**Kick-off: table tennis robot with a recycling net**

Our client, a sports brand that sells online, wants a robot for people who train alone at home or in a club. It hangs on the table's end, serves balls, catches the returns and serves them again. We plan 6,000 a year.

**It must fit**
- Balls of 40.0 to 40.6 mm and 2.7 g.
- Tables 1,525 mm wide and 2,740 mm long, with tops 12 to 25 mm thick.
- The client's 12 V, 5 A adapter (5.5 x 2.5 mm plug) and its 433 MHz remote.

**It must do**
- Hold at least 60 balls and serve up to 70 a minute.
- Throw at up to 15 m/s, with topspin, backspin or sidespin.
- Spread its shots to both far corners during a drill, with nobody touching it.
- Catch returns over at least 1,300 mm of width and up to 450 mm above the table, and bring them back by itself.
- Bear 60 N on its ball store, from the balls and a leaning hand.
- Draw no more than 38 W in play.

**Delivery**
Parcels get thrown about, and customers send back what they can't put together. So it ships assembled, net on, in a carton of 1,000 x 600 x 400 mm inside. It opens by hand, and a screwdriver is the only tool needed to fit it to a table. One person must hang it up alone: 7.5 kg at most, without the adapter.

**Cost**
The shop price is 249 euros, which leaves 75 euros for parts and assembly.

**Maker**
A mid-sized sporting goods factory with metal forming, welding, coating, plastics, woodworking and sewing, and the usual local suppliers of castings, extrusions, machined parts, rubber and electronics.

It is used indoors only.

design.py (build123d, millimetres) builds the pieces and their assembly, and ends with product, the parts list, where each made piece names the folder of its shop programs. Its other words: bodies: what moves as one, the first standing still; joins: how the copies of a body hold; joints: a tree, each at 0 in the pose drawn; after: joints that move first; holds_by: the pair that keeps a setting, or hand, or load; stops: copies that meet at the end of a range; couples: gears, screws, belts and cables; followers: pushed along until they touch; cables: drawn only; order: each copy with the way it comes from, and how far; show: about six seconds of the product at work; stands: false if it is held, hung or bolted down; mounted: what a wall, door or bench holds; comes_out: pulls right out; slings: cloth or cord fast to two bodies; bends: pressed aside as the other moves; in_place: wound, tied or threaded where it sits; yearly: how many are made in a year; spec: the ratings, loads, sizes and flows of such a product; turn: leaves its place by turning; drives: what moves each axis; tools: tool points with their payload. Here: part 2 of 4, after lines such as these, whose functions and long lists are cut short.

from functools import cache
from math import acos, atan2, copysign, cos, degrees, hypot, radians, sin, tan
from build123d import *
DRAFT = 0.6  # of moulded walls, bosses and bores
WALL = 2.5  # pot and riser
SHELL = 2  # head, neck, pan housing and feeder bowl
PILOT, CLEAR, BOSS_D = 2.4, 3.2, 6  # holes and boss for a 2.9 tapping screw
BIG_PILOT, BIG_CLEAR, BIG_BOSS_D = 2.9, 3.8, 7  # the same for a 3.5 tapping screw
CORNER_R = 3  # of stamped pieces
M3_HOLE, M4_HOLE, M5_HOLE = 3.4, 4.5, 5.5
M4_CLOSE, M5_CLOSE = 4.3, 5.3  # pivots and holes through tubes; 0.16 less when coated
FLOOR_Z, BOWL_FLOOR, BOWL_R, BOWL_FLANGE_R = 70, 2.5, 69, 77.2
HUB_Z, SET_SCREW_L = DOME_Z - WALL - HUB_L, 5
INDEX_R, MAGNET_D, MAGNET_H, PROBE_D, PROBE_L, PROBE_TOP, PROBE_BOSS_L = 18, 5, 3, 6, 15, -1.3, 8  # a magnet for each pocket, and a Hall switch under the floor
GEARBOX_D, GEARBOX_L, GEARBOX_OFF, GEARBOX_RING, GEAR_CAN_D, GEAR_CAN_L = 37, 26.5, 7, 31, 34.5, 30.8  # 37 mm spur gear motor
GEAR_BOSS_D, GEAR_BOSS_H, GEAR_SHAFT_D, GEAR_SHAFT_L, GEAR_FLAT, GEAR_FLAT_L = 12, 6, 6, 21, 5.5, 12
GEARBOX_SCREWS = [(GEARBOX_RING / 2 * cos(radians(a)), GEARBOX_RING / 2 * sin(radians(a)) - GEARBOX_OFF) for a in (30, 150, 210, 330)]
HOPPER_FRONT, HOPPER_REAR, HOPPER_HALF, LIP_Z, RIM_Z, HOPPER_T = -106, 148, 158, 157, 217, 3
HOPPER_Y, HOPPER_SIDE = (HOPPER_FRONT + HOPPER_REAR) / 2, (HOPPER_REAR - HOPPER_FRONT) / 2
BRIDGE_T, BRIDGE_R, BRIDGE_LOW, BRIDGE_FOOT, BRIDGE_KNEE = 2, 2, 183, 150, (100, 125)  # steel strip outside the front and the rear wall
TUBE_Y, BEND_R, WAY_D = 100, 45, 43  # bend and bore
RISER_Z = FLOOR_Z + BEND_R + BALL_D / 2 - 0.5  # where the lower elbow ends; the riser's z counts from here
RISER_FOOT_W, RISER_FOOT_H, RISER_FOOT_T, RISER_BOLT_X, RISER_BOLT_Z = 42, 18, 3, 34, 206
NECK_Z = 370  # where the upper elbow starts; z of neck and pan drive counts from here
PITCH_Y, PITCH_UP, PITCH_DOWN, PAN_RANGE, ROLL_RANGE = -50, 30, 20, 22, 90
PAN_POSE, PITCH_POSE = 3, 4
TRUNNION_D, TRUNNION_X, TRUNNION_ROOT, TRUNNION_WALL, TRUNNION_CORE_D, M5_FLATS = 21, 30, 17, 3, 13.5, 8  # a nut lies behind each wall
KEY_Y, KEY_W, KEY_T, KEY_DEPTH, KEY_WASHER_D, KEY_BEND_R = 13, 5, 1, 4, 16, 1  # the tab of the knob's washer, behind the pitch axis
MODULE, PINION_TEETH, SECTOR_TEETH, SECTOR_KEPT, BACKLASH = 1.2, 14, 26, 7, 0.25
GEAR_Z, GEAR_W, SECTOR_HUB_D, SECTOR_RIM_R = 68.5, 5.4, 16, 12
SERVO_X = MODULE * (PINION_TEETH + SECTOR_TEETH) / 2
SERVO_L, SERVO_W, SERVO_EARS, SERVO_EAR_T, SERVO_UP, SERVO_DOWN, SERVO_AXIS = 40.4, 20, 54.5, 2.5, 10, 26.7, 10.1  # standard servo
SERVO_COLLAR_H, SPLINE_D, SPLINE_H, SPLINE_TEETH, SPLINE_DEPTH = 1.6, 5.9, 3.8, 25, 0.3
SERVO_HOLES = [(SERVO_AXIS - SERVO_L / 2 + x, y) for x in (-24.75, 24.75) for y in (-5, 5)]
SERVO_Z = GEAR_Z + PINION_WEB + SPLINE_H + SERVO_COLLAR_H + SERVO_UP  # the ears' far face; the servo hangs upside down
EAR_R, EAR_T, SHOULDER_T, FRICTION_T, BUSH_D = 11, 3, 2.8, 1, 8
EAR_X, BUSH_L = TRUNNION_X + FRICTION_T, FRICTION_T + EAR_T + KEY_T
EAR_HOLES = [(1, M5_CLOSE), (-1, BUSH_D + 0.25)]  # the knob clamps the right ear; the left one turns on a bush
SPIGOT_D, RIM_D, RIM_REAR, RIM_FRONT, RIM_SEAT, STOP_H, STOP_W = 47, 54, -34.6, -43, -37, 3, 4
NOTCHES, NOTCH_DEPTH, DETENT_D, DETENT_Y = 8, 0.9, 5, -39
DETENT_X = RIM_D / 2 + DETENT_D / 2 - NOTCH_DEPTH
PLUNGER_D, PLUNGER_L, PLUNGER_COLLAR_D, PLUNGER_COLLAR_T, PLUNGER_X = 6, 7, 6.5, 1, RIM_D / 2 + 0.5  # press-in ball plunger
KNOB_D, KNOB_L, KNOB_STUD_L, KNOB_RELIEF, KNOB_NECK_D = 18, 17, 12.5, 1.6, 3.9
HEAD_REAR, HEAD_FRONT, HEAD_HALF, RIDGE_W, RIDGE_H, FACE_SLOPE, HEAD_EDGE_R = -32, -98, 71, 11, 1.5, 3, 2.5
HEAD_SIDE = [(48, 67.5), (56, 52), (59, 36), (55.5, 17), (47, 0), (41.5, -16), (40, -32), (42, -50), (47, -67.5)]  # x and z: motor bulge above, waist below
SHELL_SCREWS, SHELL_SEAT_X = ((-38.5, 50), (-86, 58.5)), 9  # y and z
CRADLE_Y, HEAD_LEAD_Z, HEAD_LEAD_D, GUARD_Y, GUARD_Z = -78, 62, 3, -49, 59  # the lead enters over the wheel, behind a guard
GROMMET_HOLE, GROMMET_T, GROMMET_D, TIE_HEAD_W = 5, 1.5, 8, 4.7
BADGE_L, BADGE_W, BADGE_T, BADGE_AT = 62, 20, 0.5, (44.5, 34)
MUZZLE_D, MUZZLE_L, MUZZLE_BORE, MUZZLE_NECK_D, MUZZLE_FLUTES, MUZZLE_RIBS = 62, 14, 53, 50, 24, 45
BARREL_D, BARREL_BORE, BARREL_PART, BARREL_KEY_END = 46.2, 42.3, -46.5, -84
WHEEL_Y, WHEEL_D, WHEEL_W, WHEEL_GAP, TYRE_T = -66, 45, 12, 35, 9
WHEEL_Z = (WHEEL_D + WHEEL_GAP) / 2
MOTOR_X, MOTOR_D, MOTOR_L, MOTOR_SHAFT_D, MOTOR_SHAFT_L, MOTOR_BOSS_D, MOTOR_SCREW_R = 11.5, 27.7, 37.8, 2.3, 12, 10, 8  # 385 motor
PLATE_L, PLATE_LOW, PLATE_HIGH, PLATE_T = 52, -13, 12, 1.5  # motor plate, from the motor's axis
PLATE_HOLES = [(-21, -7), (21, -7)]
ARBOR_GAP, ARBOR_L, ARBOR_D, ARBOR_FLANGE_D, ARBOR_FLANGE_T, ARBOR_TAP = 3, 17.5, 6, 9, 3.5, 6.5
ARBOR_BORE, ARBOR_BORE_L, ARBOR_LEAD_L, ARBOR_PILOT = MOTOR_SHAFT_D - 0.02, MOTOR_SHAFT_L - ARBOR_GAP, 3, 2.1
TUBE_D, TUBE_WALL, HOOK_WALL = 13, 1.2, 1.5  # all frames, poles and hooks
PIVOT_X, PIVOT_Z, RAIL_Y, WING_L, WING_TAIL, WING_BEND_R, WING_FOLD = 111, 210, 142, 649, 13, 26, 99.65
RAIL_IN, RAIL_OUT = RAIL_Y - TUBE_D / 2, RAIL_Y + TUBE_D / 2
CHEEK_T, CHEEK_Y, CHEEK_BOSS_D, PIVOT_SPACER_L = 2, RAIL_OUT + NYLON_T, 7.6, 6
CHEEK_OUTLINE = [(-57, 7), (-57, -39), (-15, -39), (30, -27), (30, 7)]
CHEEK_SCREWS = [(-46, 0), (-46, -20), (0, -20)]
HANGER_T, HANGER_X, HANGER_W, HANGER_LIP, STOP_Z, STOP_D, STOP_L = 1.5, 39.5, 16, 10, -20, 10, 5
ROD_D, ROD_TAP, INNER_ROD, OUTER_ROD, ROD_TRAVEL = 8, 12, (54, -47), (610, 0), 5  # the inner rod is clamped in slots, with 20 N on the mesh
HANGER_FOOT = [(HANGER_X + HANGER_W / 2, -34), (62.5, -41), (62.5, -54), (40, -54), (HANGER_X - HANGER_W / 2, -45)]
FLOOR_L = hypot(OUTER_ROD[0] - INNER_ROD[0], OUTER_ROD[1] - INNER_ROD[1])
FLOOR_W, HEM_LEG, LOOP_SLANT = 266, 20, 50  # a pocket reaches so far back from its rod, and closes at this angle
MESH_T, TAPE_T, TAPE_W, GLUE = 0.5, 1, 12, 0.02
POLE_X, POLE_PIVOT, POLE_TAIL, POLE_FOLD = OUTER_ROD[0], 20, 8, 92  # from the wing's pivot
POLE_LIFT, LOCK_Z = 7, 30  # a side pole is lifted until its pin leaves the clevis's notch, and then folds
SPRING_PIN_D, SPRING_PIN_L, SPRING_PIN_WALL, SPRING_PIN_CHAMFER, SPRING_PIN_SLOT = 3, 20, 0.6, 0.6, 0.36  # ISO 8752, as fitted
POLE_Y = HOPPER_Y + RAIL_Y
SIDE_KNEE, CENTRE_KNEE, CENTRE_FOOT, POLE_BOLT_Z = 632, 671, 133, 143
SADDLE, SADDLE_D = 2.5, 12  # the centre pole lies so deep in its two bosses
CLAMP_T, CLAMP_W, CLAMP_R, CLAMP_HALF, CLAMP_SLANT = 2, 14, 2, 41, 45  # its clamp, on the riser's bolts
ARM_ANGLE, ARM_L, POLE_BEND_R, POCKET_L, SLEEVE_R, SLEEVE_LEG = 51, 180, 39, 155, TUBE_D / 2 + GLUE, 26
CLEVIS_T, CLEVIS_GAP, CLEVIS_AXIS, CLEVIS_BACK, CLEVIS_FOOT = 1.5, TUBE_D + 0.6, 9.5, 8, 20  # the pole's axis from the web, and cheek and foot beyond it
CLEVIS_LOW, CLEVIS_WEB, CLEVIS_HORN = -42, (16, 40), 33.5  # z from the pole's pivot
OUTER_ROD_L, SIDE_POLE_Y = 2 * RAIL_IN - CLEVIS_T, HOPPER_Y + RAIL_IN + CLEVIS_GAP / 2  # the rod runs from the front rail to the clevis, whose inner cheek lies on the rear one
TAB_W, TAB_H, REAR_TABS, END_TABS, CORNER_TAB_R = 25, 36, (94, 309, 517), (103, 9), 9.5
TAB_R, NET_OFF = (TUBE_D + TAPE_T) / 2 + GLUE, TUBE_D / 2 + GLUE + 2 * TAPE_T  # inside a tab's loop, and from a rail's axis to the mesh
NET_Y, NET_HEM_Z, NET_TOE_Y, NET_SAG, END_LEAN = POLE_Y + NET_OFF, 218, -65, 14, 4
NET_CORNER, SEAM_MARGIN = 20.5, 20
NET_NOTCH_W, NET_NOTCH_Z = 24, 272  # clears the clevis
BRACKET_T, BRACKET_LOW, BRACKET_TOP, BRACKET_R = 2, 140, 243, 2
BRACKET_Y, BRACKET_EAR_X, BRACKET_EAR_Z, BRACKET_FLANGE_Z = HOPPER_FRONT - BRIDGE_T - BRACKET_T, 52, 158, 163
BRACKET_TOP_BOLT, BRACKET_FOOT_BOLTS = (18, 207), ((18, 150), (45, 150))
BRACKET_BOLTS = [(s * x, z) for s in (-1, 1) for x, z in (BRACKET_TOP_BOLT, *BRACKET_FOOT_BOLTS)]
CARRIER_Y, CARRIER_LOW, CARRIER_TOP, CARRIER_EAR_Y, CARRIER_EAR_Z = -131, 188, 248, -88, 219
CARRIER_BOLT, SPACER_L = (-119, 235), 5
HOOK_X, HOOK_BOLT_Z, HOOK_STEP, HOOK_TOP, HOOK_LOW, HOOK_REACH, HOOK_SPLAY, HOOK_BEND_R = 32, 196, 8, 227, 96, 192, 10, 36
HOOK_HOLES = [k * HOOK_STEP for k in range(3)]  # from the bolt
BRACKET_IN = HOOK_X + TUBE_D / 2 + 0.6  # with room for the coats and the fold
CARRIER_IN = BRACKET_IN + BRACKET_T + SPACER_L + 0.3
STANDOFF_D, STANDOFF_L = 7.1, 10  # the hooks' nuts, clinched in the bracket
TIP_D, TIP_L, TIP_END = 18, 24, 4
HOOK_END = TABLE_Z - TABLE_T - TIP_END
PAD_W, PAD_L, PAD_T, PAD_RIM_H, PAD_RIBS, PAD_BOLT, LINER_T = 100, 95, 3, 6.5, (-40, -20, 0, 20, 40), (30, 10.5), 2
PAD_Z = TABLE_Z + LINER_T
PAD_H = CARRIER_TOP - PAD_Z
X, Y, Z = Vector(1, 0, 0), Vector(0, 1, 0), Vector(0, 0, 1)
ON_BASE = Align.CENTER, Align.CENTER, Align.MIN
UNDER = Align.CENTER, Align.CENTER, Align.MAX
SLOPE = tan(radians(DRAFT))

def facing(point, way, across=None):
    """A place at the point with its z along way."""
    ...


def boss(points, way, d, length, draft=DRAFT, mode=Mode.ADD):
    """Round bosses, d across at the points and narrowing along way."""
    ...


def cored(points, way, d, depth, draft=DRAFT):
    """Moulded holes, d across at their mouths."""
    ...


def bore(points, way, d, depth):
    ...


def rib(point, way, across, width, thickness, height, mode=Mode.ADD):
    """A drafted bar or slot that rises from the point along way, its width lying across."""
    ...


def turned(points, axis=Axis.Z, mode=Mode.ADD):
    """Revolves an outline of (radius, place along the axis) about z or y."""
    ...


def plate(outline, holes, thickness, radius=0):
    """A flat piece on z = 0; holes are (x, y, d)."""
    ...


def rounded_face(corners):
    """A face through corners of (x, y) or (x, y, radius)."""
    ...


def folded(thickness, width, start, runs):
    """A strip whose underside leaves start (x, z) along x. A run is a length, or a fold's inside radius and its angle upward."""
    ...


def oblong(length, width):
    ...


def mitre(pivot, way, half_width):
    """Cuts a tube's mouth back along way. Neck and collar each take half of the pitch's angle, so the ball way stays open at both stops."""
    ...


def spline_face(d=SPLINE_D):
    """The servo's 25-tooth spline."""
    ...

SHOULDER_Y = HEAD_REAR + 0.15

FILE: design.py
def make_collar():
    """Pitches on its two ears; the head rolls on its spigot and is indexed by the notches in its rim."""
    way, back = WAY_D / 2, SHOULDER_Y + SHOULDER_T
    with BuildPart() as collar:
        turned([(0, 0), (SPIGOT_D / 2, 0), (SPIGOT_D / 2 + 0.35, back), (SPIGOT_D / 2, back), (SPIGOT_D / 2, RIM_REAR), (RIM_D / 2, RIM_REAR), (RIM_D / 2 - 0.12, RIM_FRONT - STOP_H), (0, RIM_FRONT - STOP_H)], Axis.Y)
        with Locations((-STOP_W / 2, RIM_FRONT, 0)):  # half of the rim stands proud: the roll's two stops
            Box(RIM_D, STOP_H, 2 * RIM_D, align=(Align.MIN, Align.MAX, Align.CENTER), mode=Mode.SUBTRACT)
        with BuildSketch(Plane.XZ.offset(-back)):
            Circle(RIM_D / 2 + 1)
            Rectangle(2 * (EAR_X + EAR_T), 2 * EAR_R + 8)
        extrude(amount=SHOULDER_T)
        for side in (-1, 1):
            with BuildSketch(Plane.YZ.offset(side * (EAR_X + EAR_T))):
                Circle(EAR_R)
                Polygon((back, -EAR_R - 4), (1.5, -EAR_R + 0.1), (1.5, EAR_R - 0.1), (back, EAR_R + 4), align=None)
            extrude(amount=EAR_T + 0.4, dir=-X * side)
        with BuildSketch(Plane.XY):  # the room between the ears opens toward the rear
            inside = EAR_X + TRUNNION_D / 2 * SLOPE
            for side in (-1, 1):
                Polygon((side * 28, back), (side * (inside + back * SLOPE), back), (side * (inside + 15 * SLOPE), 15), (side * 28, 15), align=None)
        extrude(amount=2 * EAR_R, both=True, mode=Mode.SUBTRACT)
        turned([(0, 0), (way + 0.2, 0), (way - 0.2, RIM_SEAT), (BARREL_D / 2 + 0.08, RIM_SEAT), (BARREL_D / 2 + 0.2, RIM_FRONT - STOP_H), (0, RIM_FRONT - STOP_H)], Axis.Y, Mode.SUBTRACT)
        bore([(-RIM_D / 2, 0, 0)], X, TRUNNION_D + 1, RIM_D)
        mitre((0, 0), -1, RIM_D / 2)
        for side, d in EAR_HOLES:
            bore([(0, 0, 0)], X * side, d, RIM_D)
        notches = [Vector(DETENT_X + 0.05, RIM_FRONT - STOP_H, 0).rotate(Axis.Y, 360 * k / NOTCHES) for k in range(NOTCHES)]
        cored(notches, Y, DETENT_D + 0.25, RIM_REAR - RIM_FRONT + STOP_H)
    return collar.part


def face_y(x, inset=0):
    """The head's front face beside the ridge."""
    return HEAD_FRONT + RIDGE_H + inset + (x - RIDGE_W - RIDGE_H) * tan(radians(FACE_SLOPE))


@cache
def head_form(inset):
    """Half of the head, or the room that lies inset within it."""
    top, ridge, far = HEAD_HALF - inset, RIDGE_W - inset / 2, 70
    side = [(x - 1.1 * inset, z * (1 - inset / HEAD_SIDE[0][1])) for x, z in HEAD_SIDE]
    with BuildPart() as form:
        with BuildSketch(Plane.XZ):
            with BuildLine():
                Spline(*side)
                Polyline(side[-1], (ridge + RIDGE_H, RIDGE_H - top), (ridge, 0.2 - top), (0, -top), (0, top), (ridge, top - 0.2), (ridge + RIDGE_H, top - RIDGE_H), side[0])
            make_face()
        extrude(amount=-HEAD_FRONT, dir=-Y)
        with BuildSketch():
            Polygon((0, HEAD_FRONT + inset), (ridge, HEAD_FRONT + inset + 0.2), (ridge + RIDGE_H, face_y(ridge + RIDGE_H, inset)), (far, face_y(far, inset)), (far, HEAD_REAR - inset - far * SLOPE), (0, HEAD_REAR - inset), align=None)
        extrude(amount=far + 5, both=True, mode=Mode.INTERSECT)
        if inset < HEAD_EDGE_R:
            fillet(form.faces().sort_by(Axis.X)[-1].edges(), HEAD_EDGE_R - inset * 0.8)
    return form.part


def make_head_shell():
    """Right half; the left half is the same moulding turned half round about the barrel."""
    far = 62
    with BuildPart() as inner:
        boss([(0, y, z) for y, z in SHELL_SCREWS], X, BOSS_D - 0.4, far, -DRAFT)
        rib((far, (HEAD_REAR + SHELL_SCREWS[0][0]) / 2, SHELL_SCREWS[0][1]), -X, Y, HEAD_REAR - SHELL_SCREWS[0][0], BOSS_D - 1.5, far)  # ties the rear boss to its wall
        boss([(0, y, -z) for y, z in SHELL_SCREWS], X, BOSS_D + 0.4, SHELL_SEAT_X, -DRAFT)
        boss([(SHELL_SEAT_X - SHELL, y, -z) for y, z in SHELL_SCREWS], X, 9, far, -DRAFT)
        for side in (-1, 1):  # the guard keeps the lead off the tyre
            rib((far, GUARD_Y, side * (GUARD_Z + HEAD_HALF) / 2), -X, Z, HEAD_HALF - GUARD_Z + 1.3, SHELL + 0.5, far)
        boss([(MOTOR_X, WHEEL_Y + y, WHEEL_Z + z) for y, z in PLATE_HOLES], X, BOSS_D - 0.4, far, -DRAFT)
        for y, z in PLATE_HOLES:  # webs tie the motor's bosses to the front and rear walls
            rib((far, WHEEL_Y + y + (8 if y > 0 else -8), WHEEL_Z + z), -X, Y, 16, SHELL + 0.4, far - MOTOR_X - 1)
        boss([(PLUNGER_X + PLUNGER_COLLAR_T, DETENT_Y, 0)], X, PLUNGER_D + 4, far, -DRAFT)
        rib((far, CRADLE_Y, 0), -X, Z, 36, SHELL + 0.5, far - 16)
        add(head_form(SHELL / 2), mode=Mode.INTERSECT)
        bore([(0, CRADLE_Y + 5, 0)], -Y, BARREL_D - 0.4, 10)
        with Locations((0, CRADLE_Y, 0)):
            Box(RIM_D + 0.4, 10, STOP_W, mode=Mode.SUBTRACT)  # takes the barrel's key
    with BuildPart() as shell:
        add(head_form(0))
        add(head_form(SHELL), mode=Mode.SUBTRACT)
        add(inner.part)
        bore([(0, HEAD_REAR + 1, 0)], -Y, SPIGOT_D + 0.25, SHELL + 1.5)
        bore([(0, HEAD_FRONT, 0)], Y, MUZZLE_NECK_D + 0.1, 6)
        for z in (-HEAD_LEAD_Z, HEAD_LEAD_Z):  # the upper hole takes the lead's grommet; the lower one airs the motors
            bore([(0, HEAD_REAR + 1, z)], -Y, GROMMET_HOLE, SHELL + 1.5)
            bore([(0, HEAD_REAR - GROMMET_T, z)], -Y, GROMMET_D + 2, SHELL - GROMMET_T + 0.1)
        cored([(0, y, z) for y, z in SHELL_SCREWS], X, PILOT, 24)
        bore([(0, y, -z) for y, z in SHELL_SCREWS], X, CLEAR, SHELL_SEAT_X)
        cored([(SHELL_SEAT_X, y, -z) for y, z in SHELL_SCREWS], X, 6, far, -DRAFT)
        cored([(MOTOR_X, WHEEL_Y + y, WHEEL_Z + z) for y, z in PLATE_HOLES], X, PILOT, 24)
        bore([(PLUNGER_X, DETENT_Y, 0)], X, PLUNGER_D - 0.08, PLUNGER_L + 0.5)
        cored([(PLUNGER_X, DETENT_Y, 0)], X, PLUNGER_D - 0.6, 16)
    return shell.part


def make_badge():
    with BuildPart() as badge:
        with BuildSketch() as leaf:
            with BuildLine():
                for side in (-1, 1):
                    ThreePointArc((0, -BADGE_L / 2), (side * BADGE_W / 2, 0), (0, BADGE_L / 2))
            make_face()
        extrude(amount=BADGE_T, dir=Z)
    return badge.part


MUZZLE_GRIP = face_y(MUZZLE_NECK_D / 2 + 3, SHELL) + 0.05  # the front wall ends here; the ring's flange lies behind it


def make_muzzle_ring():
    lip, neck, nose = HEAD_FRONT - MUZZLE_L, MUZZLE_NECK_D / 2, BARREL_D / 2 - 0.45
    with BuildPart() as ring:
        turned([(MUZZLE_BORE / 2, lip), (MUZZLE_D / 2 - 1.8, lip), (MUZZLE_D / 2 - 0.5, lip + 1.5), (MUZZLE_D / 2, HEAD_FRONT), (neck, HEAD_FRONT), (neck, MUZZLE_GRIP), (neck + 3, MUZZLE_GRIP), (neck + 3, MUZZLE_GRIP + SHELL),
                (nose + 0.15, MUZZLE_GRIP + SHELL), (nose, HEAD_FRONT), (WAY_D / 2 - 0.3, HEAD_FRONT), (WAY_D / 2, HEAD_FRONT - WALL), (MUZZLE_BORE / 2 - 0.3, HEAD_FRONT - WALL - 1)], Axis.Y)
        flutes = [Vector(MUZZLE_D / 2 + 0.8, lip, 0).rotate(Axis.Y, 360 * (k + 0.5) / MUZZLE_FLUTES) for k in range(MUZZLE_FLUTES)]
        cored(flutes, Y, 5, MUZZLE_L - 5, 2)
        for side in (-1, 1):  # guide ribs
            rib((side * (MUZZLE_RIBS + MUZZLE_BORE + 2) / 4, HEAD_FRONT - 1, 0), -Y, X, (MUZZLE_BORE + 2 - MUZZLE_RIBS) / 2, SHELL, MUZZLE_L - 3)
    return ring.part


def make_barrel():
    """Two keys hold it in the shells; the right one runs on as the roll's stop lug."""
    rear, r, way = RIM_SEAT - 0.2, BARREL_D / 2, BARREL_BORE / 2
    with BuildPart() as barrel:
        turned([(0, rear), (r - 0.1, rear), (r, BARREL_PART), (r - 0.5, HEAD_FRONT), (0, HEAD_FRONT)], Axis.Y)
        rib((0, BARREL_PART, 0), -Y, X, RIM_D + 0.6, STOP_W + 0.5, BARREL_PART - BARREL_KEY_END)
        with Locations((0, BARREL_PART, 0)):
            Box(RIM_D / 2, STOP_H, STOP_W, align=(Align.MIN, Align.MIN, Align.CENTER))
        turned([(0, rear), (way + 0.7, rear), (way, rear - 2), (way - 0.55, HEAD_FRONT), (0, HEAD_FRONT)], Axis.Y, Mode.SUBTRACT)
        rib((0, HEAD_FRONT, 0), Y, X, WHEEL_W + 3, 2 * BARREL_D, WHEEL_Y + 17 - HEAD_FRONT, Mode.SUBTRACT)  # the wheels reach in here
    return barrel.part


MOTOR_PLATE = [(-PLATE_L / 2, PLATE_LOW), (PLATE_L / 2, PLATE_LOW), (PLATE_L / 2, -1), (14, PLATE_HIGH), (-14, PLATE_HIGH), (-PLATE_L / 2, -1)]
MOTOR_PLATE_HOLES = [(0, 0, MOTOR_BOSS_D + 0.1), *[(s * MOTOR_SCREW_R, 0, 2.7) for s in (-1, 1)], *[(x, y, CLEAR) for x, y in PLATE_HOLES]]


def make_motor_plate():
    return plate(MOTOR_PLATE, MOTOR_PLATE_HOLES, PLATE_T, CORNER_R)


def make_arbor():
    """Pressed to the bore's step while the press backs the shaft's rear end; the wheel is pressed on its knurl and held by a screw."""
    with BuildPart() as arbor:
        turned([(0, 0), (ARBOR_FLANGE_D / 2, 0), (ARBOR_FLANGE_D / 2, ARBOR_FLANGE_T), (ARBOR_D / 2, ARBOR_FLANGE_T), (ARBOR_D / 2, ARBOR_L - 0.5), (ARBOR_D / 2 - 0.5, ARBOR_L), (0, ARBOR_L)])
        bore([(0, 0, 0)], Z, ARBOR_PILOT, ARBOR_L)
        bore([(0, 0, 0)], Z, ARBOR_BORE, ARBOR_BORE_L)
        bore([(0, 0, 0)], Z, 2.5, ARBOR_LEAD_L)
        bore([(0, 0, ARBOR_L)], -Z, 2.5, ARBOR_TAP + 0.9)
        bore([(0, 0, ARBOR_L)], -Z, 3, ARBOR_TAP)
    return arbor.part


HUB_FROM = ARBOR_GAP + ARBOR_FLANGE_T - MOTOR_X  # along the shaft, from the wheel's middle
HUB_TO = ARBOR_GAP + ARBOR_L + 0.2 - MOTOR_X


def make_wheel_hub():
    rim, w, seat, lean = WHEEL_D / 2 - TYRE_T, WHEEL_W / 2, ARBOR_D / 2 - 0.05, 0.1
    with BuildPart() as hub:
        turned([(seat + 0.4, HUB_FROM), (5, HUB_FROM), (5 + lean, -1), (rim - SHELL, -1), (rim - SHELL + lean, -w), (rim - lean, -w), (rim, 0), (rim - lean, w), (rim - SHELL + lean, w), (rim - SHELL, 1),
                (5 + lean, 1), (5, HUB_TO), (seat + HUB_TO * SLOPE, HUB_TO), (seat, 0), (seat - HUB_FROM * SLOPE, HUB_FROM + 0.4)])
    return hub.part


def make_tyre():
    """Skinned polyurethane foam of 0.6 MPa: it gives 2.5 mm to the ball, with about 15 N."""
    with BuildPart() as tyre:
        Cylinder(WHEEL_D / 2, WHEEL_W)
        fillet(tyre.edges().filter_by(GeomType.CIRCLE), 1)
        Cylinder(WHEEL_D / 2 - TYRE_T, WHEEL_W, mode=Mode.SUBTRACT)
    return tyre.part


def make_pitch_knob():
    """Knurled, with an M5 stud; the face that clamps lies on z = 0."""
    r = KNOB_D / 2
    with BuildPart() as knob:
        turned([(0, -KNOB_STUD_L), (1.9, -KNOB_STUD_L), (2.5, 0.6 - KNOB_STUD_L), (2.5, -KNOB_RELIEF), (KNOB_NECK_D / 2, -KNOB_RELIEF), (KNOB_NECK_D / 2, 0), (r - 0.5, 0), (r, 0.5), (r, KNOB_L - 1), (r - 1, KNOB_L), (0, KNOB_L)])
    return knob.part


KEY_RUNS = [KEY_Y - KEY_BEND_R, (KEY_BEND_R, -90), FRICTION_T + EAR_T + KEY_DEPTH - KEY_BEND_R]


def make_pitch_washer():
    """Its tab passes behind the ear into the neck, so that pitching the head doesn't turn the knob."""
    with BuildPart() as washer:
        Cylinder(KEY_WASHER_D / 2, KEY_T, align=ON_BASE)
        add(folded(KEY_T, KEY_W, (0, 0), KEY_RUNS))
        fillet(washer.edges().filter_by(Axis.X).group_by(Axis.Z)[0], KEY_T / 2)
        bore([(0, 0, 0)], Z, M5_CLOSE, KEY_T)
    return washer.part


# ---------------------------------------------------------------- tubes
def bent_tube(corners, radius, wall=TUBE_WALL):
    with BuildPart() as tube:
        with BuildLine() as path:
            FilletPolyline(*corners, radius=radius)
        with BuildSketch(Plane(Vector(corners[0]), z_dir=Vector(corners[1]) - Vector(corners[0]))):
            Circle(TUBE_D / 2)
            Circle(TUBE_D / 2 - wall, mode=Mode.SUBTRACT)
        sweep(path=path.wire())
    return tube.part


WING_PATH = [(-WING_TAIL, -RAIL_Y, 0), (WING_L, -RAIL_Y, 0), (WING_L, RAIL_Y, 0), (-WING_TAIL, RAIL_Y, 0)]
WING_HOLES = [(0, M5_CLOSE), (HANGER_X, M4_CLOSE), (OUTER_ROD[0], M4_CLOSE)]
ARM = Vector(0, -sin(radians(ARM_ANGLE)), cos(radians(ARM_ANGLE)))
SIDE_POLE_H = SIDE_KNEE - PIVOT_Z - POLE_PIVOT


def make_wing_frame():
    with BuildPart() as frame:
        add(bent_tube(WING_PATH, WING_BEND_R))
        for x, d in WING_HOLES:
            bore([(x, -2 * RAIL_Y, 0)], Y, d, 4 * RAIL_Y)
    return frame.part


def pole_path(foot, knee):
    return [Z * foot, Z * knee, Z * knee + ARM * ARM_L]


def pole(foot, knee, holes):
    with BuildPart() as tube:
        add(bent_tube(pole_path(foot, knee), POLE_BEND_R))
        for z, d in holes:
            bore([(0, -TUBE_D, z)], Y, d, 2 * TUBE_D)
    return tube.part


SIDE_POLE_HOLES, CENTRE_POLE_HOLES = [(0, M5_CLOSE), (LOCK_Z, SPRING_PIN_D)], [(POLE_BOLT_Z - CENTRE_FOOT, M5_CLOSE)]


def make_side_pole():
    return pole(-POLE_TAIL, SIDE_POLE_H, SIDE_POLE_HOLES)


def make_centre_pole():
    return pole(0, CENTRE_KNEE - CENTRE_FOOT, CENTRE_POLE_HOLES)


def hook_way(side):
    return Vector(side * sin(radians(HOOK_SPLAY)), -cos(radians(HOOK_SPLAY)), 0)


def hook_path(side):
    out, low = hook_way(side) * HOOK_REACH, Z * (HOOK_LOW - HOOK_BOLT_Z)
    return [Z * (HOOK_TOP - HOOK_BOLT_Z), low, out + low, out + Z * (HOOK_END - HOOK_BOLT_Z)]


def hook(side):
    """From the bolt that holds it; two more holes lower it for thicker tables."""
    with BuildPart() as tube:
        add(bent_tube(hook_path(side), HOOK_BEND_R, HOOK_WALL))
        bore([(0, -TUBE_D, z) for z in HOOK_HOLES], Y, M5_CLOSE, 2 * TUBE_D)
    return tube.part


def make_hook_right():
    return hook(1)


def make_hook_left():
    return hook(-1)


def make_hook_tip():
    grip, low = TUBE_D / 2 - 0.2, TIP_END - TIP_L
    with BuildPart() as tip:
        with BuildSketch(Plane.XZ) as half:
            Polygon((0, 0), (grip, 0), (grip, low + 0.6), (grip + 0.5, low), (TIP_D / 2 - 0.8, low), (TIP_D / 2, low + 8), (TIP_D / 2 + 0.4, TIP_END), (0, TIP_END), align=None)
            fillet(half.vertices().group_by(Axis.Y)[-1].sort_by(Axis.X)[-1], 3)
        revolve(axis=Axis.Z)
    return tip.part


def rod(length):
    with BuildPart() as bar:
        Cylinder(ROD_D / 2, length)
        for side in (-1, 1):
            bore([Z * (side * length / 2)], -Z * side, 4, ROD_TAP)
            bore([Z * (side * length / 2)], -Z * side, 3.3, ROD_TAP + 3)
    return bar.part


def make_inner_rod():
    return rod(2 * RAIL_OUT)


def make_outer_rod():
    return rod(OUTER_ROD_L)


# ---------------------------------------------------------------- sheet steel
CHEEK_HOLES = [(0, 0, M5_CLOSE), *[(x, z, BIG_CLEAR + 0.2) for x, z in CHEEK_SCREWS]]
HANGER_HOLES = [(HANGER_X, 0, M4_CLOSE), (HANGER_X, STOP_Z, M4_CLOSE)]
HANGER_SLOT = [(INNER_ROD[0] + s * ROD_TRAVEL / 2, INNER_ROD[1]) for s in (-1, 1)]
HANGER_R = 1.2


def make_cheek_plate():
    return plate(CHEEK_OUTLINE, CHEEK_HOLES, CHEEK_T, CORNER_R)


def hanger(hand):
    """Carries the floor's inner rod below the rail; its lip lies on the rail and keeps it upright."""
    left, right, bend = HANGER_X - HANGER_W / 2, HANGER_X + HANGER_W / 2, TUBE_D / 2 - HANGER_R
    with BuildPart() as strap:
        with BuildSketch(Plane.XZ) as leg:
            Polygon((left, bend), (right, bend), *HANGER_FOOT, align=None)
            fillet(leg.vertices().filter_by(lambda v: v.Y < 0), CORNER_R)
            for x, z, d in HANGER_HOLES:
                with Locations((x, z)):
                    Circle(d / 2, mode=Mode.SUBTRACT)
            with Locations(INNER_ROD):
                SlotCenterToCenter(ROD_TRAVEL, M4_HOLE, mode=Mode.SUBTRACT)
        extrude(amount=HANGER_T, dir=-Y)
        revolve(strap.faces().sort_by(Axis.Z)[-1], Axis((0, HANGER_R, bend), -X), 90)
        extrude(strap.faces().sort_by(Axis.Y)[-1], HANGER_LIP - HANGER_R)
        if hand < 0:
            mirror(about=Plane.XZ, mode=Mode.REPLACE)
    return strap.part


def make_hanger_right():
    return hanger(1)


def make_hanger_left():
    return hanger(-1)


def channel(inside, thickness, radius, depth, low, high):
    """A U whose web lies behind y = 0 and whose flanges point to +y, from low to high."""
    with BuildPart() as bent:
        with BuildSketch(Plane.XY.offset(low)):
            with Locations((0, -thickness)):
                RectangleRounded(inside + 2 * thickness, 4 * depth, radius + thickness, align=(Align.CENTER, Align.MIN))
            RectangleRounded(inside, 4 * depth, radius, align=(Align.CENTER, Align.MIN), mode=Mode.SUBTRACT)
            Rectangle(2 * inside, 2 * depth, mode=Mode.INTERSECT)
        extrude(amount=high - low)
    return bent.part


def trim_flanges(outline):
    """Keeps what lies within an outline of (y, z) or (y, z, radius)."""
    with BuildSketch(Plane.YZ) as side:
        add(rounded_face(outline))
    extrude(side.sketch, PAD_W, both=True, mode=Mode.INTERSECT)


CLEVIS_R, CLEVIS_DEPTH, LOCK_NOTCH = 1.2, CLEVIS_AXIS + CLEVIS_FOOT, SPRING_PIN_D / 2 + 0.25
CLEVIS_SIDE = [
    (-5, CLEVIS_WEB[0]), (CLEVIS_R + 1, CLEVIS_WEB[0], 0.8), (CLEVIS_R + 1, CLEVIS_LOW, 12), (CLEVIS_DEPTH, CLEVIS_LOW, 12), (CLEVIS_DEPTH, -14, 4), (CLEVIS_AXIS + CLEVIS_BACK, -6, 2),
    (CLEVIS_AXIS + CLEVIS_BACK, CLEVIS_HORN, 2), (CLEVIS_AXIS + LOCK_NOTCH, CLEVIS_HORN, 1), (CLEVIS_AXIS + LOCK_NOTCH, LOCK_Z - LOCK_NOTCH - 0.5, 1.2),
    (CLEVIS_AXIS - LOCK_NOTCH, LOCK_Z - LOCK_NOTCH - 0.5, 1.2), (CLEVIS_AXIS - LOCK_NOTCH, CLEVIS_WEB[1], 1), (-5, CLEVIS_WEB[1])]
CLEVIS_HOLE = CLEVIS_AXIS, -POLE_PIVOT, M4_HOLE  # for the outer rod's screw


def make_clevis():
    """Welded astride the rear rail. The raised pole meets the tall side of the notch, and drops in by its weight."""
    with BuildPart() as clevis:
        add(channel(CLEVIS_GAP, CLEVIS_T, CLEVIS_R, CLEVIS_DEPTH, CLEVIS_LOW, CLEVIS_WEB[1]))
        trim_flanges(CLEVIS_SIDE)
        with BuildSketch(Plane.YZ):
            with Locations(CLEVIS_HOLE[:2]):
                Circle(CLEVIS_HOLE[2] / 2)
            with Locations((CLEVIS_AXIS, POLE_LIFT / 2)):
                SlotCenterToCenter(POLE_LIFT, M5_CLOSE, 90)
        extrude(amount=TUBE_D, both=True, mode=Mode.SUBTRACT)
    return clevis.part

BRIDGE_IN, BRIDGE_DEPTH, BRIDGE_SEAT = PIVOT_X + HANGER_X - BRIDGE_T / 2, RAIL_OUT - 0.7 - HOPPER_SIDE - BRIDGE_T, PIVOT_Z + STOP_Z - STOP_D / 2
BRIDGE_END, BRIDGE_TIP_R = BRIDGE_IN - BRIDGE_R - 3, 1
BRIDGE_WEB = [(BRIDGE_KNEE[0], BRIDGE_LOW, CORNER_R), (BRIDGE_KNEE[1], BRIDGE_FOOT, CORNER_R)], [(BRIDGE_END, BRIDGE_SEAT, 2), (BRIDGE_END, RIM_Z, CORNER_R)]
BRIDGE_HOLES = [(0, RISER_BOLT_Z, SADDLE_D + 0.5), *[(s * x, z, d) for s in (-1, 1) for x, z, d in (
    (PIVOT_X, PIVOT_Z, M5_CLOSE), (*BRACKET_TOP_BOLT, M4_HOLE), (RISER_BOLT_X, RISER_BOLT_Z, M4_HOLE), *[(PIVOT_X + x, PIVOT_Z + z, CHEEK_BOSS_D + 0.4) for x, z in CHEEK_SCREWS])]]


def bridge_outline(reach, *tip):
    """x and z of the bridge's web, with ends that run out to reach; tip is the radius of their corners."""
    right = [*BRIDGE_WEB[0], (reach, BRIDGE_FOOT, *tip), (reach, BRIDGE_SEAT, *tip), *BRIDGE_WEB[1]]
    return right + [(-x, *rest) for x, *rest in reversed(right)]


def make_wing_bridge():
    """Carries both wings' pivots, and their stops on its two flanges: the wings' moments meet in steel, and not in the hopper."""
    with BuildPart() as bridge:
        add(channel(2 * BRIDGE_IN, BRIDGE_T, BRIDGE_R, BRIDGE_DEPTH, BRIDGE_FOOT, RIM_Z))
        with BuildSketch(Plane.XZ):
            add(rounded_face(bridge_outline(HOPPER_HALF)))
            for x, z, d in BRIDGE_HOLES:
                with Locations((x, z)):
                    Circle(d / 2, mode=Mode.SUBTRACT)
        extrude(amount=2 * BRIDGE_DEPTH, both=True, mode=Mode.INTERSECT)
        fillet(bridge.edges().filter_by(Axis.X).group_by(Axis.Y)[-1], BRIDGE_TIP_R)
    return bridge.part


def clamp_runs():
    slant, axis = radians(CLAMP_SLANT), POLE_Y - HOPPER_REAR - BRIDGE_T
    heel, outside = (axis * cos(slant) + TUBE_D / 2) / sin(slant), (CLAMP_R + CLAMP_T) * tan(slant / 2)
    foot, leg = CLAMP_HALF - heel - outside, heel / cos(slant) - TUBE_D / 2 * tan(slant) - outside
    return [foot, (CLAMP_R, CLAMP_SLANT), leg, (TUBE_D / 2, -2 * CLAMP_SLANT), leg, (CLAMP_R, CLAMP_SLANT), foot]


def make_pole_clamp():
    """Holds the centre pole where its moment is greatest, with no hole in the tube."""
    with BuildPart() as clamp:
        add(folded(CLAMP_T, CLAMP_W, (-CLAMP_HALF, 0), clamp_runs()))
        ends = clamp.edges().filter_by(Axis.Z).group_by(Axis.X)
        fillet(ends[0] + ends[-1], CORNER_R)
        bore([(s * RISER_BOLT_X, 0, 0) for s in (-1, 1)], Z, M4_HOLE, CLAMP_T)
    return clamp.part


BRACKET_DEPTH = BRACKET_Y - CARRIER_Y - 0.5
BRACKET_SIDE = [(-5, BRACKET_FLANGE_Z), (10, BRACKET_FLANGE_Z, CORNER_R), (BRACKET_DEPTH, BRACKET_FLANGE_Z + 12, CORNER_R), (BRACKET_DEPTH, BRACKET_TOP, CORNER_R), (-5, BRACKET_TOP)]
BRACKET_WAIST = BRACKET_IN - BRACKET_R - 3
BRACKET_EAR = [(BRACKET_EAR_X, BRACKET_LOW, CORNER_R), (BRACKET_EAR_X, BRACKET_EAR_Z, CORNER_R), (BRACKET_WAIST, BRACKET_EAR_Z, 2), (BRACKET_WAIST, BRACKET_FLANGE_Z, 2)]
BRACKET_HOLES = [*[(x, z, M4_HOLE) for x, z in BRACKET_BOLTS], *[(s * HOOK_X, HOOK_BOLT_Z, STANDOFF_D) for s in (-1, 1)]]
BRACKET_EYE = BRACKET_Y - CARRIER_BOLT[0], CARRIER_BOLT[1]
CARRIER_DEPTH = CARRIER_EAR_Y - CARRIER_Y
CARRIER_SIDE = [(-5, CARRIER_LOW), *[(y, z, CORNER_R) for y, z in ((12, CARRIER_LOW), (12, CARRIER_EAR_Z), (CARRIER_DEPTH, CARRIER_EAR_Z), (CARRIER_DEPTH, CARRIER_TOP - 4), (20, CARRIER_TOP))], (-5, CARRIER_TOP)]
CARRIER_EYE = CARRIER_BOLT[0] - CARRIER_Y, CARRIER_BOLT[1]
CARRIER_HOLES = [(s * x, z, d) for s in (-1, 1) for x, z, d in ((HOOK_X, HOOK_BOLT_Z, M5_HOLE), (PAD_BOLT[0], PAD_Z + PAD_BOLT[1], M4_HOLE))]


def make_wall_bracket():
    """Its flanges flank the hooks and keep them upright; its foot spreads their moment over the hopper's wall."""
    foot = [*BRACKET_EAR, (BRACKET_IN - BRACKET_R, BRACKET_FLANGE_Z), (BRACKET_IN - BRACKET_R, BRACKET_TOP)]
    with BuildPart() as bracket:
        add(channel(2 * BRACKET_IN, BRACKET_T, BRACKET_R, BRACKET_DEPTH, BRACKET_FLANGE_Z, BRACKET_TOP))
        trim_flanges(BRACKET_SIDE)
        with BuildSketch(Plane.XZ):
            add(rounded_face(foot + [(-x, *rest) for x, *rest in reversed(foot)]))
        extrude(amount=BRACKET_T, dir=-Y)
        for x, z, d in BRACKET_HOLES:
            bore([(x, 0, z)], -Y, d, BRACKET_T)
        bore([(-PAD_W, *BRACKET_EYE)], X, M5_HOLE, 2 * PAD_W)
    return bracket.part


def make_hook_carrier():
    with BuildPart() as carrier:
        add(channel(2 * CARRIER_IN, BRACKET_T, BRACKET_R, CARRIER_DEPTH, CARRIER_LOW, CARRIER_TOP))
        trim_flanges(CARRIER_SIDE)
        for x, z, d in CARRIER_HOLES:
            bore([(x, 0, z)], -Y, d, BRACKET_T)
        bore([(-PAD_W, *CARRIER_EYE)], X, M5_HOLE, 2 * PAD_W)
    return carrier.part


def pad_face(inset):
    """The pad's round-nosed outline; its back lies on y = 0."""
    with BuildSketch() as face:
        with Locations((0, PAD_W / 2 - PAD_L)):
            Circle(PAD_W / 2 - inset)
        with Locations((0, -inset)):
            Rectangle(PAD_W, PAD_L, align=(Align.CENTER, Align.MIN), mode=Mode.SUBTRACT)
            Rectangle(PAD_W - 2 * inset, PAD_L - PAD_W / 2 - inset, align=(Align.CENTER, Align.MAX))
    return face.sketch


def make_table_pad():
    with BuildPart() as pad:
        extrude(pad_face(0), PAD_H, taper=DRAFT)
        with BuildSketch(Plane.YZ):  # rim and ribs fall toward the nose
            Polygon((1, 0), (1, PAD_H), (-12, PAD_H), (-0.7 * PAD_L, PAD_RIM_H), (-PAD_L - 1, PAD_RIM_H), (-PAD_L - 1, 0), align=None)
        extrude(amount=PAD_W, both=True, mode=Mode.INTERSECT)
        with BuildSketch(Plane.XY.offset(PAD_T)):
            add(pad_face(PAD_T + 0.3))
            with Locations(*[(x, 0) for x in PAD_RIBS]):
                Rectangle(PAD_T, 3 * PAD_L, mode=Mode.SUBTRACT)
        extrude(amount=PAD_H, taper=-DRAFT, mode=Mode.SUBTRACT)
        bore([(s * PAD_BOLT[0], 0, PAD_BOLT[1]) for s in (-1, 1)], -Y, M4_HOLE, PAD_T + 1)
    return pad.part


def make_pad_liner():
    with BuildPart() as liner:
        extrude(pad_face(2), LINER_T)
    return liner.part


# ---------------------------------------------------------------- mesh and tapes
def pocket(radius, thickness, leg):
    """The runs of a closed pocket: round the bar, and back to lie under the cloth that it came from for leg from the bar's axis."""
    slant, middle, turn = radians(LOOP_SLANT), radius + thickness / 2, 1.5 * thickness
    flat = (middle * (1 + cos(slant)) - turn * (1 - cos(slant)) - thickness - GLUE) / sin(slant)
    return [(radius, -180 - LOOP_SLANT), flat, (thickness, LOOP_SLANT), leg - (middle + turn) * sin(slant) - flat * cos(slant)]


FLOOR_RUNS = [FLOOR_L / 2, *pocket(ROD_D / 2, MESH_T, HEM_LEG)]
TAB_RUNS, CORNER_TAB_RUNS = ([TAB_H, *pocket(radius, TAPE_T, TAB_H)] for radius in (TAB_R, CORNER_TAB_R))
SLEEVE_RUNS = [SLEEVE_LEG, *pocket(SLEEVE_R, TAPE_T, SLEEVE_LEG)]


def make_wing_floor():
    """Along x from its middle to a pocket round each rod, stitched shut over 10 mm."""
    with BuildPart() as floor:
        add(folded(MESH_T, FLOOR_W, (0, 0), FLOOR_RUNS))
        mirror(about=Plane.YZ)
    return floor.part


def make_floor_binding():
    return plate(oblong(FLOOR_L, TAPE_W), [], TAPE_T)


def make_net_tab():
    """Hook-and-loop tape round a rail that runs along y; its upper leg is sewn to the net, and the other closes on it."""
    return folded(TAPE_T, TAB_W, (-TAB_H, TAB_R), TAB_RUNS)


def make_corner_tab():
    """The same with a wider loop, for the rail's bend."""
    return folded(TAPE_T, TAB_W, (-TAB_H, CORNER_TAB_R), CORNER_TAB_RUNS)


def make_pole_sleeve():
    """A pocket for a pole's arm, which runs along y; both legs are sewn to the roof. The stitching that shuts its tip isn't drawn"""
    return folded(TAPE_T, POCKET_L, (-SLEEVE_LEG, SLEEVE_R), SLEEVE_RUNS)


# The right half of the net lies in three planes that touch the tabs and sleeves
CENTRE_TOP, SIDE_TOP = Vector(0, POLE_Y, CENTRE_KNEE), Vector(PIVOT_X + POLE_X, SIDE_POLE_Y, SIDE_KNEE)
ROOF_UP = ARM.cross(SIDE_TOP - CENTRE_TOP).normalized()
ROOF = Plane(CENTRE_TOP + ROOF_UP * (TUBE_D / 2 + GLUE + TAPE_T), x_dir=SIDE_TOP - CENTRE_TOP, z_dir=ROOF_UP)
END_OUT = X.rotate(Axis.Y, -END_LEAN)
END = Plane(Vector(PIVOT_X + WING_L, 0, PIVOT_Z) + END_OUT * NET_OFF, x_dir=Y, z_dir=END_OUT)
BACK = Plane((0, NET_Y, 0), x_dir=-X, z_dir=Y)


def meeting(*planes):
    """The point that three planes share."""
    (a, b, c), (p, q, r) = [plane.z_dir for plane in planes], [plane.z_dir.dot(plane.origin) for plane in planes]
    return (b.cross(c) * p + c.cross(a) * q + a.cross(b) * r) / a.dot(b.cross(c))


def flat_on(plane, *points):
    return [tuple(plane.to_local_coords(Vector(p)))[:2] for p in points]


HEM, EAVES = Plane.XY.offset(NET_HEM_Z), Plane(CENTRE_TOP + ARM * (ARM_L + 2), z_dir=-Y)
RIDGE_FOOT, RIDGE_TIP = meeting(ROOF, BACK, Plane.YZ), meeting(ROOF, EAVES, Plane.YZ)
CORNER_KNEE, CORNER_TIP = meeting(END, BACK, ROOF), meeting(END, ROOF, EAVES)
NET_HEEL, NET_TOE = (meeting(END, HEM, Plane.XZ.offset(-y)) for y in (NET_Y - NET_CORNER, NET_TOE_Y))
NOTCH_FROM = PIVOT_X + POLE_X - NET_NOTCH_W / 2
CORNER_FOOT = Vector(NET_HEEL.X - NET_CORNER, NET_Y, NET_HEM_Z)
NOTCH = [(NOTCH_FROM + x, NET_Y, z) for x, z in ((0, NET_HEM_Z), (0, NET_NOTCH_Z), (NET_NOTCH_W, NET_NOTCH_Z), (NET_NOTCH_W, NET_HEM_Z))]
GUSSET = Plane(NET_HEEL, x_dir=CORNER_FOOT - NET_HEEL, z_dir=(CORNER_FOOT - NET_HEEL).cross(CORNER_KNEE - NET_HEEL))
BACK_RIGHT = flat_on(BACK, *NOTCH, CORNER_FOOT, CORNER_KNEE)
NET_BACK = [*BACK_RIGHT, *flat_on(BACK, RIDGE_FOOT), *[(-x, z) for x, z in reversed(BACK_RIGHT)]]


def make_net_back():
    return plate(NET_BACK, [], MESH_T)


def make_hem_binding():
    return plate(oblong(NOTCH_FROM, TAPE_W), [], TAPE_T)


def roof_face(width=None):
    """A roof panel, or a band of that width along its sagging front edge."""
    foot, knee, tip, peak = (Vector(p) for p in flat_on(ROOF, RIDGE_FOOT, CORNER_KNEE, CORNER_TIP, RIDGE_TIP))
    down = (foot - peak).normalized()
    middle = (tip + peak) / 2 + down * NET_SAG
    if width:
        foot, knee = peak + down * width, tip + (knee - tip).normalized() * width
    with BuildSketch() as face:
        with BuildLine():
            ThreePointArc(tip, middle, peak)
            Line(peak, foot)
            Line(knee, tip)
            if width:
                ThreePointArc(foot, middle + down * width, knee)
            else:
                Line(foot, knee)
        make_face()
    return face.sketch


def make_net_roof():
    with BuildPart() as roof:
        extrude(roof_face(), MESH_T, dir=Z)
    return roof.part


def make_roof_binding():
    with BuildPart() as tape:
        extrude(roof_face(TAPE_W), TAPE_T, dir=Z)
    return tape.part


def make_net_end():
    return plate(flat_on(END, NET_HEEL, CORNER_KNEE, CORNER_TIP, NET_TOE), [], MESH_T)


def make_end_binding():
    tops = [foot + (top - foot) * (TAPE_W / (top.Z - foot.Z)) for foot, top in ((NET_HEEL, CORNER_KNEE), (NET_TOE, CORNER_TIP))]
    return plate(flat_on(END, NET_HEEL, *tops, NET_TOE), [], TAPE_T)


def make_net_gusset():
    """Turns the corner from the side pole out to the wing's end rail."""
    return plate(flat_on(GUSSET, NET_HEEL, CORNER_FOOT, CORNER_KNEE), [], MESH_T)


RIDGE_SEAM, GABLE_SEAM = (BACK, ROOF, RIDGE_FOOT, CORNER_KNEE), (ROOF, END, CORNER_KNEE, CORNER_TIP)


def seam_size(first, second, start, end):
    """The fold and the length of the strip over the seam between two panels."""
    return first.z_dir.get_angle(second.z_dir), (end - start).length - 2 * SEAM_MARGIN


def seam_strip(fold, length):
    """Mesh folded over a seam that runs along x, and stitched to both panels"""
    with BuildPart() as strip:
        with Locations((0, 0, MESH_T)):
            Box(length, TAPE_W, MESH_T, align=(Align.CENTER, Align.MAX, Align.MIN))
        revolve(strip.faces().sort_by(Axis.Y)[-1], Axis((0, 0, 0), -X), fold)
        extrude(strip.faces().sort_by(Axis((0, 0, 0), Y.rotate(Axis.X, -fold)))[-1], TAPE_W)
    return strip.part


def make_ridge_strip():
    return seam_strip(*seam_size(*RIDGE_SEAM))


def make_gable_strip():
    return seam_strip(*seam_size(*GABLE_SEAM))


def make_seam_binding():
    """Doubles the back panel's edge behind a side pole."""
    return plate(flat_on(BACK, CORNER_FOOT, CORNER_KNEE, CORNER_KNEE - X * TAPE_W, CORNER_FOOT - X * TAPE_W), [], TAPE_T)


# ---------------------------------------------------------------- bought parts
def screw(d, length, head_d, head_h, point=0.0):
    """Pan head with a cross recess; a tapping screw has a point."""
    with BuildPart() as part:
        with BuildSketch(Plane.XZ) as half:
            tip = [(0.1 * d, -length), (d / 2, point - length)] if point else [(0.38 * d, -length), (d / 2, 0.12 * d - length)]
            Polygon((0, -length), *tip, (d / 2, 0), (head_d / 2, 0), (head_d / 2, head_h), (0, head_h), align=None)
            fillet(half.vertices().group_by(Axis.Y)[-1].sort_by(Axis.X)[-1], 0.55 * head_h)
        revolve(axis=Axis.Z)
        with Locations((0, 0, head_h)), PolarLocations(0, 2, 0, 180):
            Box(0.5 * head_d, 0.12 * head_d, head_h, mode=Mode.SUBTRACT)
    return part.part


PAN_HEADS = {2.5: (5, 2.1), 3: (5.6, 2.4), 4: (8, 3.1), 5: (9.5, 3.7)}  # ISO 7045
TAPPING_HEADS = {2.9: (5.5, 2.4), 3.5: (6.6, 2.9)}


@cache
def pan_screw(d, length):
    return screw(d, length, *PAN_HEADS[d])


@cache
def tapping_screw(d, length):
    return screw(d, length, *TAPPING_HEADS[d], 0.8 * d)


@cache
def nut(d, flats, height, collar=0.0):
    """A hexagon nut; a lock nut has a collar."""
    with BuildPart() as part:
        with BuildSketch():
            RegularPolygon(flats / 2, 6, major_radius=False)
        extrude(amount=height)
        if collar:
            Cylinder(0.46 * flats, height + collar, align=ON_BASE)
        bore([(0, 0, 0)], Z, d, height + collar)
    return part.part


def make_magnet():
    with BuildPart() as magnet:
        Cylinder(MAGNET_D / 2, MAGNET_H, align=ON_BASE)
        chamfer(magnet.edges().filter_by(GeomType.CIRCLE), 0.2)
    return magnet.part


def make_index_sensor():
    """A potted Hall switch; its face lies on z = 0."""
    with BuildPart() as probe:
        Cylinder(PROBE_D / 2, PROBE_L, align=UNDER)
        chamfer(probe.edges().filter_by(GeomType.CIRCLE), 0.4)
    return probe.part


def make_detent_body():
    """The sleeve of a press-in ball plunger; its rolled lip at z = 0 keeps the ball, and its spring isn't drawn"""
    r, way, mouth = PLUNGER_D / 2, DETENT_D / 2 + 0.05, DETENT_D / 2 - 0.15
    with BuildPart() as body:
        turned([(mouth, 0), (PLUNGER_COLLAR_D / 2, 0), (PLUNGER_COLLAR_D / 2, PLUNGER_COLLAR_T), (r, PLUNGER_COLLAR_T), (r, PLUNGER_L - 0.4), (r - 0.4, PLUNGER_L),
                (0, PLUNGER_L), (0, PLUNGER_L - 0.6), (way, PLUNGER_L - 0.6), (way, 0.2), (mouth, 0.2)])
    return body.part


def make_spring_pin_pin():
    with BuildPart() as pin:
        with Locations((0, 0, -SPRING_PIN_L / 2)):
            Cylinder(SPRING_PIN_D / 2, SPRING_PIN_L)
            chamfer(pin.edges().filter_by(GeomType.CIRCLE), SPRING_PIN_CHAMFER, 0.5 * SPRING_PIN_WALL)
            Cylinder(SPRING_PIN_D / 2 - SPRING_PIN_WALL, SPRING_PIN_L, mode=Mode.SUBTRACT)
        with Locations((0, -SPRING_PIN_D / 2, -SPRING_PIN_L / 2)):
            Box(SPRING_PIN_SLOT, SPRING_PIN_D, SPRING_PIN_L, mode=Mode.SUBTRACT)
    return pin.part


def make_set_screw():
    with BuildPart() as grub:
        turned([(0, -SET_SCREW_L), (1.55, -SET_SCREW_L), (2, 0.5 - SET_SCREW_L), (2, 0), (0, 0)])
        with BuildSketch():
            RegularPolygon(1, 6, major_radius=False)
        extrude(amount=-1.5, mode=Mode.SUBTRACT)
    return grub.part


def tube_plug(wall):
    """Its soft ribs are drawn as one smooth face"""
    rib_r = TUBE_D / 2 - wall + 0.04
    with BuildPart() as plug:
        turned([(0, -5), (rib_r - 0.6, -5), (rib_r, -4.4), (rib_r, 0), (TUBE_D / 2, 0), (TUBE_D / 2, 1), (TUBE_D / 2 - 1, 1.8), (0, 1.8)])
        bore([(0, 0, -5)], Z, 2 * rib_r - 3, 5)
    return plug.part


def make_grommet():
    """The panel's outer face lies on z = 0."""
    with BuildPart() as grommet:
        with Locations((0, 0, GROMMET_T / 2), (0, 0, -1.5 * GROMMET_T)):
            Cylinder(GROMMET_D / 2, GROMMET_T)
        fillet(grommet.edges().filter_by(GeomType.CIRCLE), 0.6)
        Cylinder(GROMMET_HOLE / 2, GROMMET_T, align=UNDER)
        bore([(0, 0, GROMMET_T)], -Z, HEAD_LEAD_D, 3 * GROMMET_T)
    return grommet.part


def cable_tie(d):
    """Drawn tight round a lead that runs along y, its tail cut off."""
    r, strap, width, head_l, head_h = d / 2, 1, 2.5, 5, 3.6
    with BuildPart() as tie:
        with Locations((-r - strap / 2, 0, -r - head_h / 2)):
            Box(head_l, TIE_HEAD_W, head_h)
            fillet(tie.edges().filter_by(Axis.Z), head_l / 5)
            fillet(tie.faces().sort_by(Axis.Z)[0].edges(), strap / 3)
            Box(2 * strap, width + 0.6, head_h, mode=Mode.SUBTRACT)  # the slot for the tail
            Box(strap, width, head_h)
        with BuildSketch(Plane.XZ):
            Circle(r + strap)
            Rectangle(r + strap, r + strap, align=Align.MAX)
            Circle(r, mode=Mode.SUBTRACT)
            Rectangle(r, r, align=Align.MAX, mode=Mode.SUBTRACT)
        extrude(amount=width / 2, both=True)
    return tie.part


def sphere(d):
    with BuildPart() as ball:
        Sphere(d / 2)
    return ball.part


def make_wheel_motor():
    with BuildPart() as motor:
        Cylinder(MOTOR_D / 2, MOTOR_L - 5.5, align=UNDER)
        fillet(motor.faces().sort_by(Axis.Z)[-1].edges(), 0.9)
        Cylinder(MOTOR_D / 2 - 0.5, MOTOR_L, align=UNDER)  # end cap
        Cylinder(MOTOR_BOSS_D / 2, 2, align=ON_BASE)
        with Locations((0, 0, -MOTOR_L)):
            Cylinder(MOTOR_BOSS_D / 2, 2.5, align=UNDER)  # rear bearing
            Cylinder(MOTOR_SHAFT_D / 2, 3.3, align=UNDER)  # the shaft's rear end, drawn with the case
            with GridLocations(18, 0, 2, 1):
                Box(0.4, 2.8, 5, align=UNDER)  # terminals
        bore([(0, 0, 2)], -Z, MOTOR_SHAFT_D + 0.04, 5)
        bore([(s * MOTOR_SCREW_R, 0, 0) for s in (-1, 1)], -Z, 2.5, 3)
    return motor.part


def make_wheel_shaft():
    with BuildPart() as shaft:
        with Locations((0, 0, MOTOR_SHAFT_L)):
            Cylinder(MOTOR_SHAFT_D / 2, MOTOR_SHAFT_L + 2.9, align=UNDER)
        chamfer(shaft.edges().group_by(Axis.Z)[-1], 0.1)
    return shaft.part


def make_feed_motor():
    with BuildPart() as motor:
        with Locations((0, -GEARBOX_OFF, 0)):
            Cylinder(GEARBOX_D / 2, GEARBOX_L, align=UNDER)
            Cylinder(GEAR_CAN_D / 2, GEARBOX_L + GEAR_CAN_L, align=UNDER)
        fillet(motor.edges().filter_by(GeomType.CIRCLE).group_by(Axis.Z)[0], 2)
        with Locations((0, -GEARBOX_OFF, -GEARBOX_L - GEAR_CAN_L)):
            Cylinder(5, 2.5, align=UNDER)  # rear bearing
            with GridLocations(22, 0, 2, 1):
                Box(0.5, 3, 6, align=UNDER)  # terminals
        Cylinder(GEAR_BOSS_D / 2, GEAR_BOSS_H, align=ON_BASE)
        Cylinder(GEAR_SHAFT_D / 2 + 0.03, 2 * GEAR_BOSS_H, mode=Mode.SUBTRACT)
        bore([(x, y, 0) for x, y in GEARBOX_SCREWS], -Z, 3, 3)
    return motor.part


def make_feed_shaft():
    with BuildPart() as shaft:
        with Locations((0, 0, GEAR_SHAFT_L)):
            Cylinder(GEAR_SHAFT_D / 2, GEAR_SHAFT_L + GEAR_BOSS_H - 0.1, align=UNDER)
        chamfer(shaft.edges().group_by(Axis.Z)[-1], 0.5)
        with Locations((0, GEAR_FLAT - GEAR_SHAFT_D / 2, GEAR_SHAFT_L)):
            Box(GEAR_SHAFT_D, GEAR_SHAFT_D, GEAR_FLAT_L, align=(Align.CENTER, Align.MIN, Align.MAX), mode=Mode.SUBTRACT)
    return shaft.part


SPLINE_TOP = SERVO_UP + SERVO_COLLAR_H + SPLINE_H


def make_servo_case():
    with BuildPart() as case:
        with BuildSketch(Plane.XY.offset(-SERVO_DOWN)):
            with Locations((SERVO_AXIS - SERVO_L / 2, 0)):
                RectangleRounded(SERVO_L, SERVO_W, 1)
        extrude(amount=SERVO_UP + SERVO_DOWN)
        with BuildSketch():
            with Locations((SERVO_AXIS - SERVO_L / 2, 0)):
                RectangleRounded(SERVO_EARS, SERVO_W, 1.6)
            with Locations(*SERVO_HOLES):
                Circle(2.2, mode=Mode.SUBTRACT)
        extrude(amount=SERVO_EAR_T)
        with Locations((0, 0, SERVO_UP)):
            Cylinder(6.5, SERVO_COLLAR_H, align=ON_BASE)
        bore([(0, 0, SERVO_UP + SERVO_COLLAR_H)], -Z, SPLINE_D + 0.4, 2)
    return case.part


def make_servo_output():
    with BuildPart() as output:
        with BuildSketch(Plane.XY.offset(SPLINE_TOP)):
            add(spline_face())
        extrude(amount=SPLINE_H, dir=-Z)
        with Locations((0, 0, SPLINE_TOP - SPLINE_H)):
            Cylinder(SPLINE_D / 2, 2, align=UNDER)
        bore([(0, 0, SPLINE_TOP)], -Z, 3, SPLINE_H + 1)
    return output.part


def make_power_switch():
    with BuildPart() as switch:
        Box(19, 12.7, 11, align=UNDER)
        Box(21, 15, 2, align=ON_BASE)
        with BuildSketch(Plane.XZ):
            Polygon((-8.3, 2), (8.3, 2), (8.3, 5.1), (0, 3), (-8.3, 2.2), align=None)
        extrude(amount=5, both=True)
        with Locations((0, 0, -11)), GridLocations(7, 0, 2, 1):
            Box(0.8, 4.8, 6.1, align=UNDER)
    return switch.part


def make_power_jack():
    with BuildPart() as jack:
        Cylinder(6.9, 2, align=ON_BASE)
        Cylinder(6, 14, align=UNDER)
        bore([(0, 0, 2)], -Z, 6.3, 12)
        with Locations((0, 0, -10)):
            Cylinder(1.22, 9, align=ON_BASE)  # centre pin
        with Locations((0, 0, -14)), GridLocations(7, 0, 2, 1):
            Box(0.4, 2.2, 4.5, align=UNDER)
    return jack.part


def make_fuse_holder():
    with BuildPart() as holder:
        turned([(0, -24), (5, -24), (5, -10), (6, -10), (6, 0), (7.2, 0), (7.2, 3), (5.5, 3), (5, 10), (0, 10)])
        with Locations((0, 0, -24)), GridLocations(7, 0, 2, 1):
            Box(0.4, 2.8, 4.5, align=UNDER)
    return holder.part


# ---------------------------------------------------------------- places
SIDES = 1, -1
FEEDER = Pos(0, 0, FLOOR_Z)
FEED_MOTOR = FEEDER * Pos(0, 0, -BOWL_FLOOR)
RISER = Pos(0, TUBE_Y, RISER_Z)
COLUMN = Pos(0, TUBE_Y, NECK_Z)
NECK = COLUMN * Rot(Z=PAN_POSE)
SERVO = COLUMN * Pos(SERVO_X, 0, SERVO_Z) * Rot(X=180)
PINION_POSE = 180 / PINION_TEETH - PAN_POSE * SECTOR_TEETH / PINION_TEETH
PINION = COLUMN * Pos(SERVO_X, 0, GEAR_Z) * Rot(Z=PINION_POSE)
HEAD = NECK * Pos(0, PITCH_Y, BEND_R) * Rot(X=-PITCH_POSE)
HALVES = [HEAD, HEAD * Rot(Y=180)]
MOTORS = [half * facing((MOTOR_X, WHEEL_Y, WHEEL_Z), -X, -Y) for half in HALVES]
DETENTS = [half * facing((DETENT_X, DETENT_Y, 0), X) for half in HALVES]
TRUNNIONS = [NECK * facing((s * TRUNNION_X, PITCH_Y, BEND_R), X * s, Y) for s in SIDES]
WINGS = [Pos(s * PIVOT_X, HOPPER_Y, PIVOT_Z) * Rot(Z=90 - 90 * s) for s in SIDES]
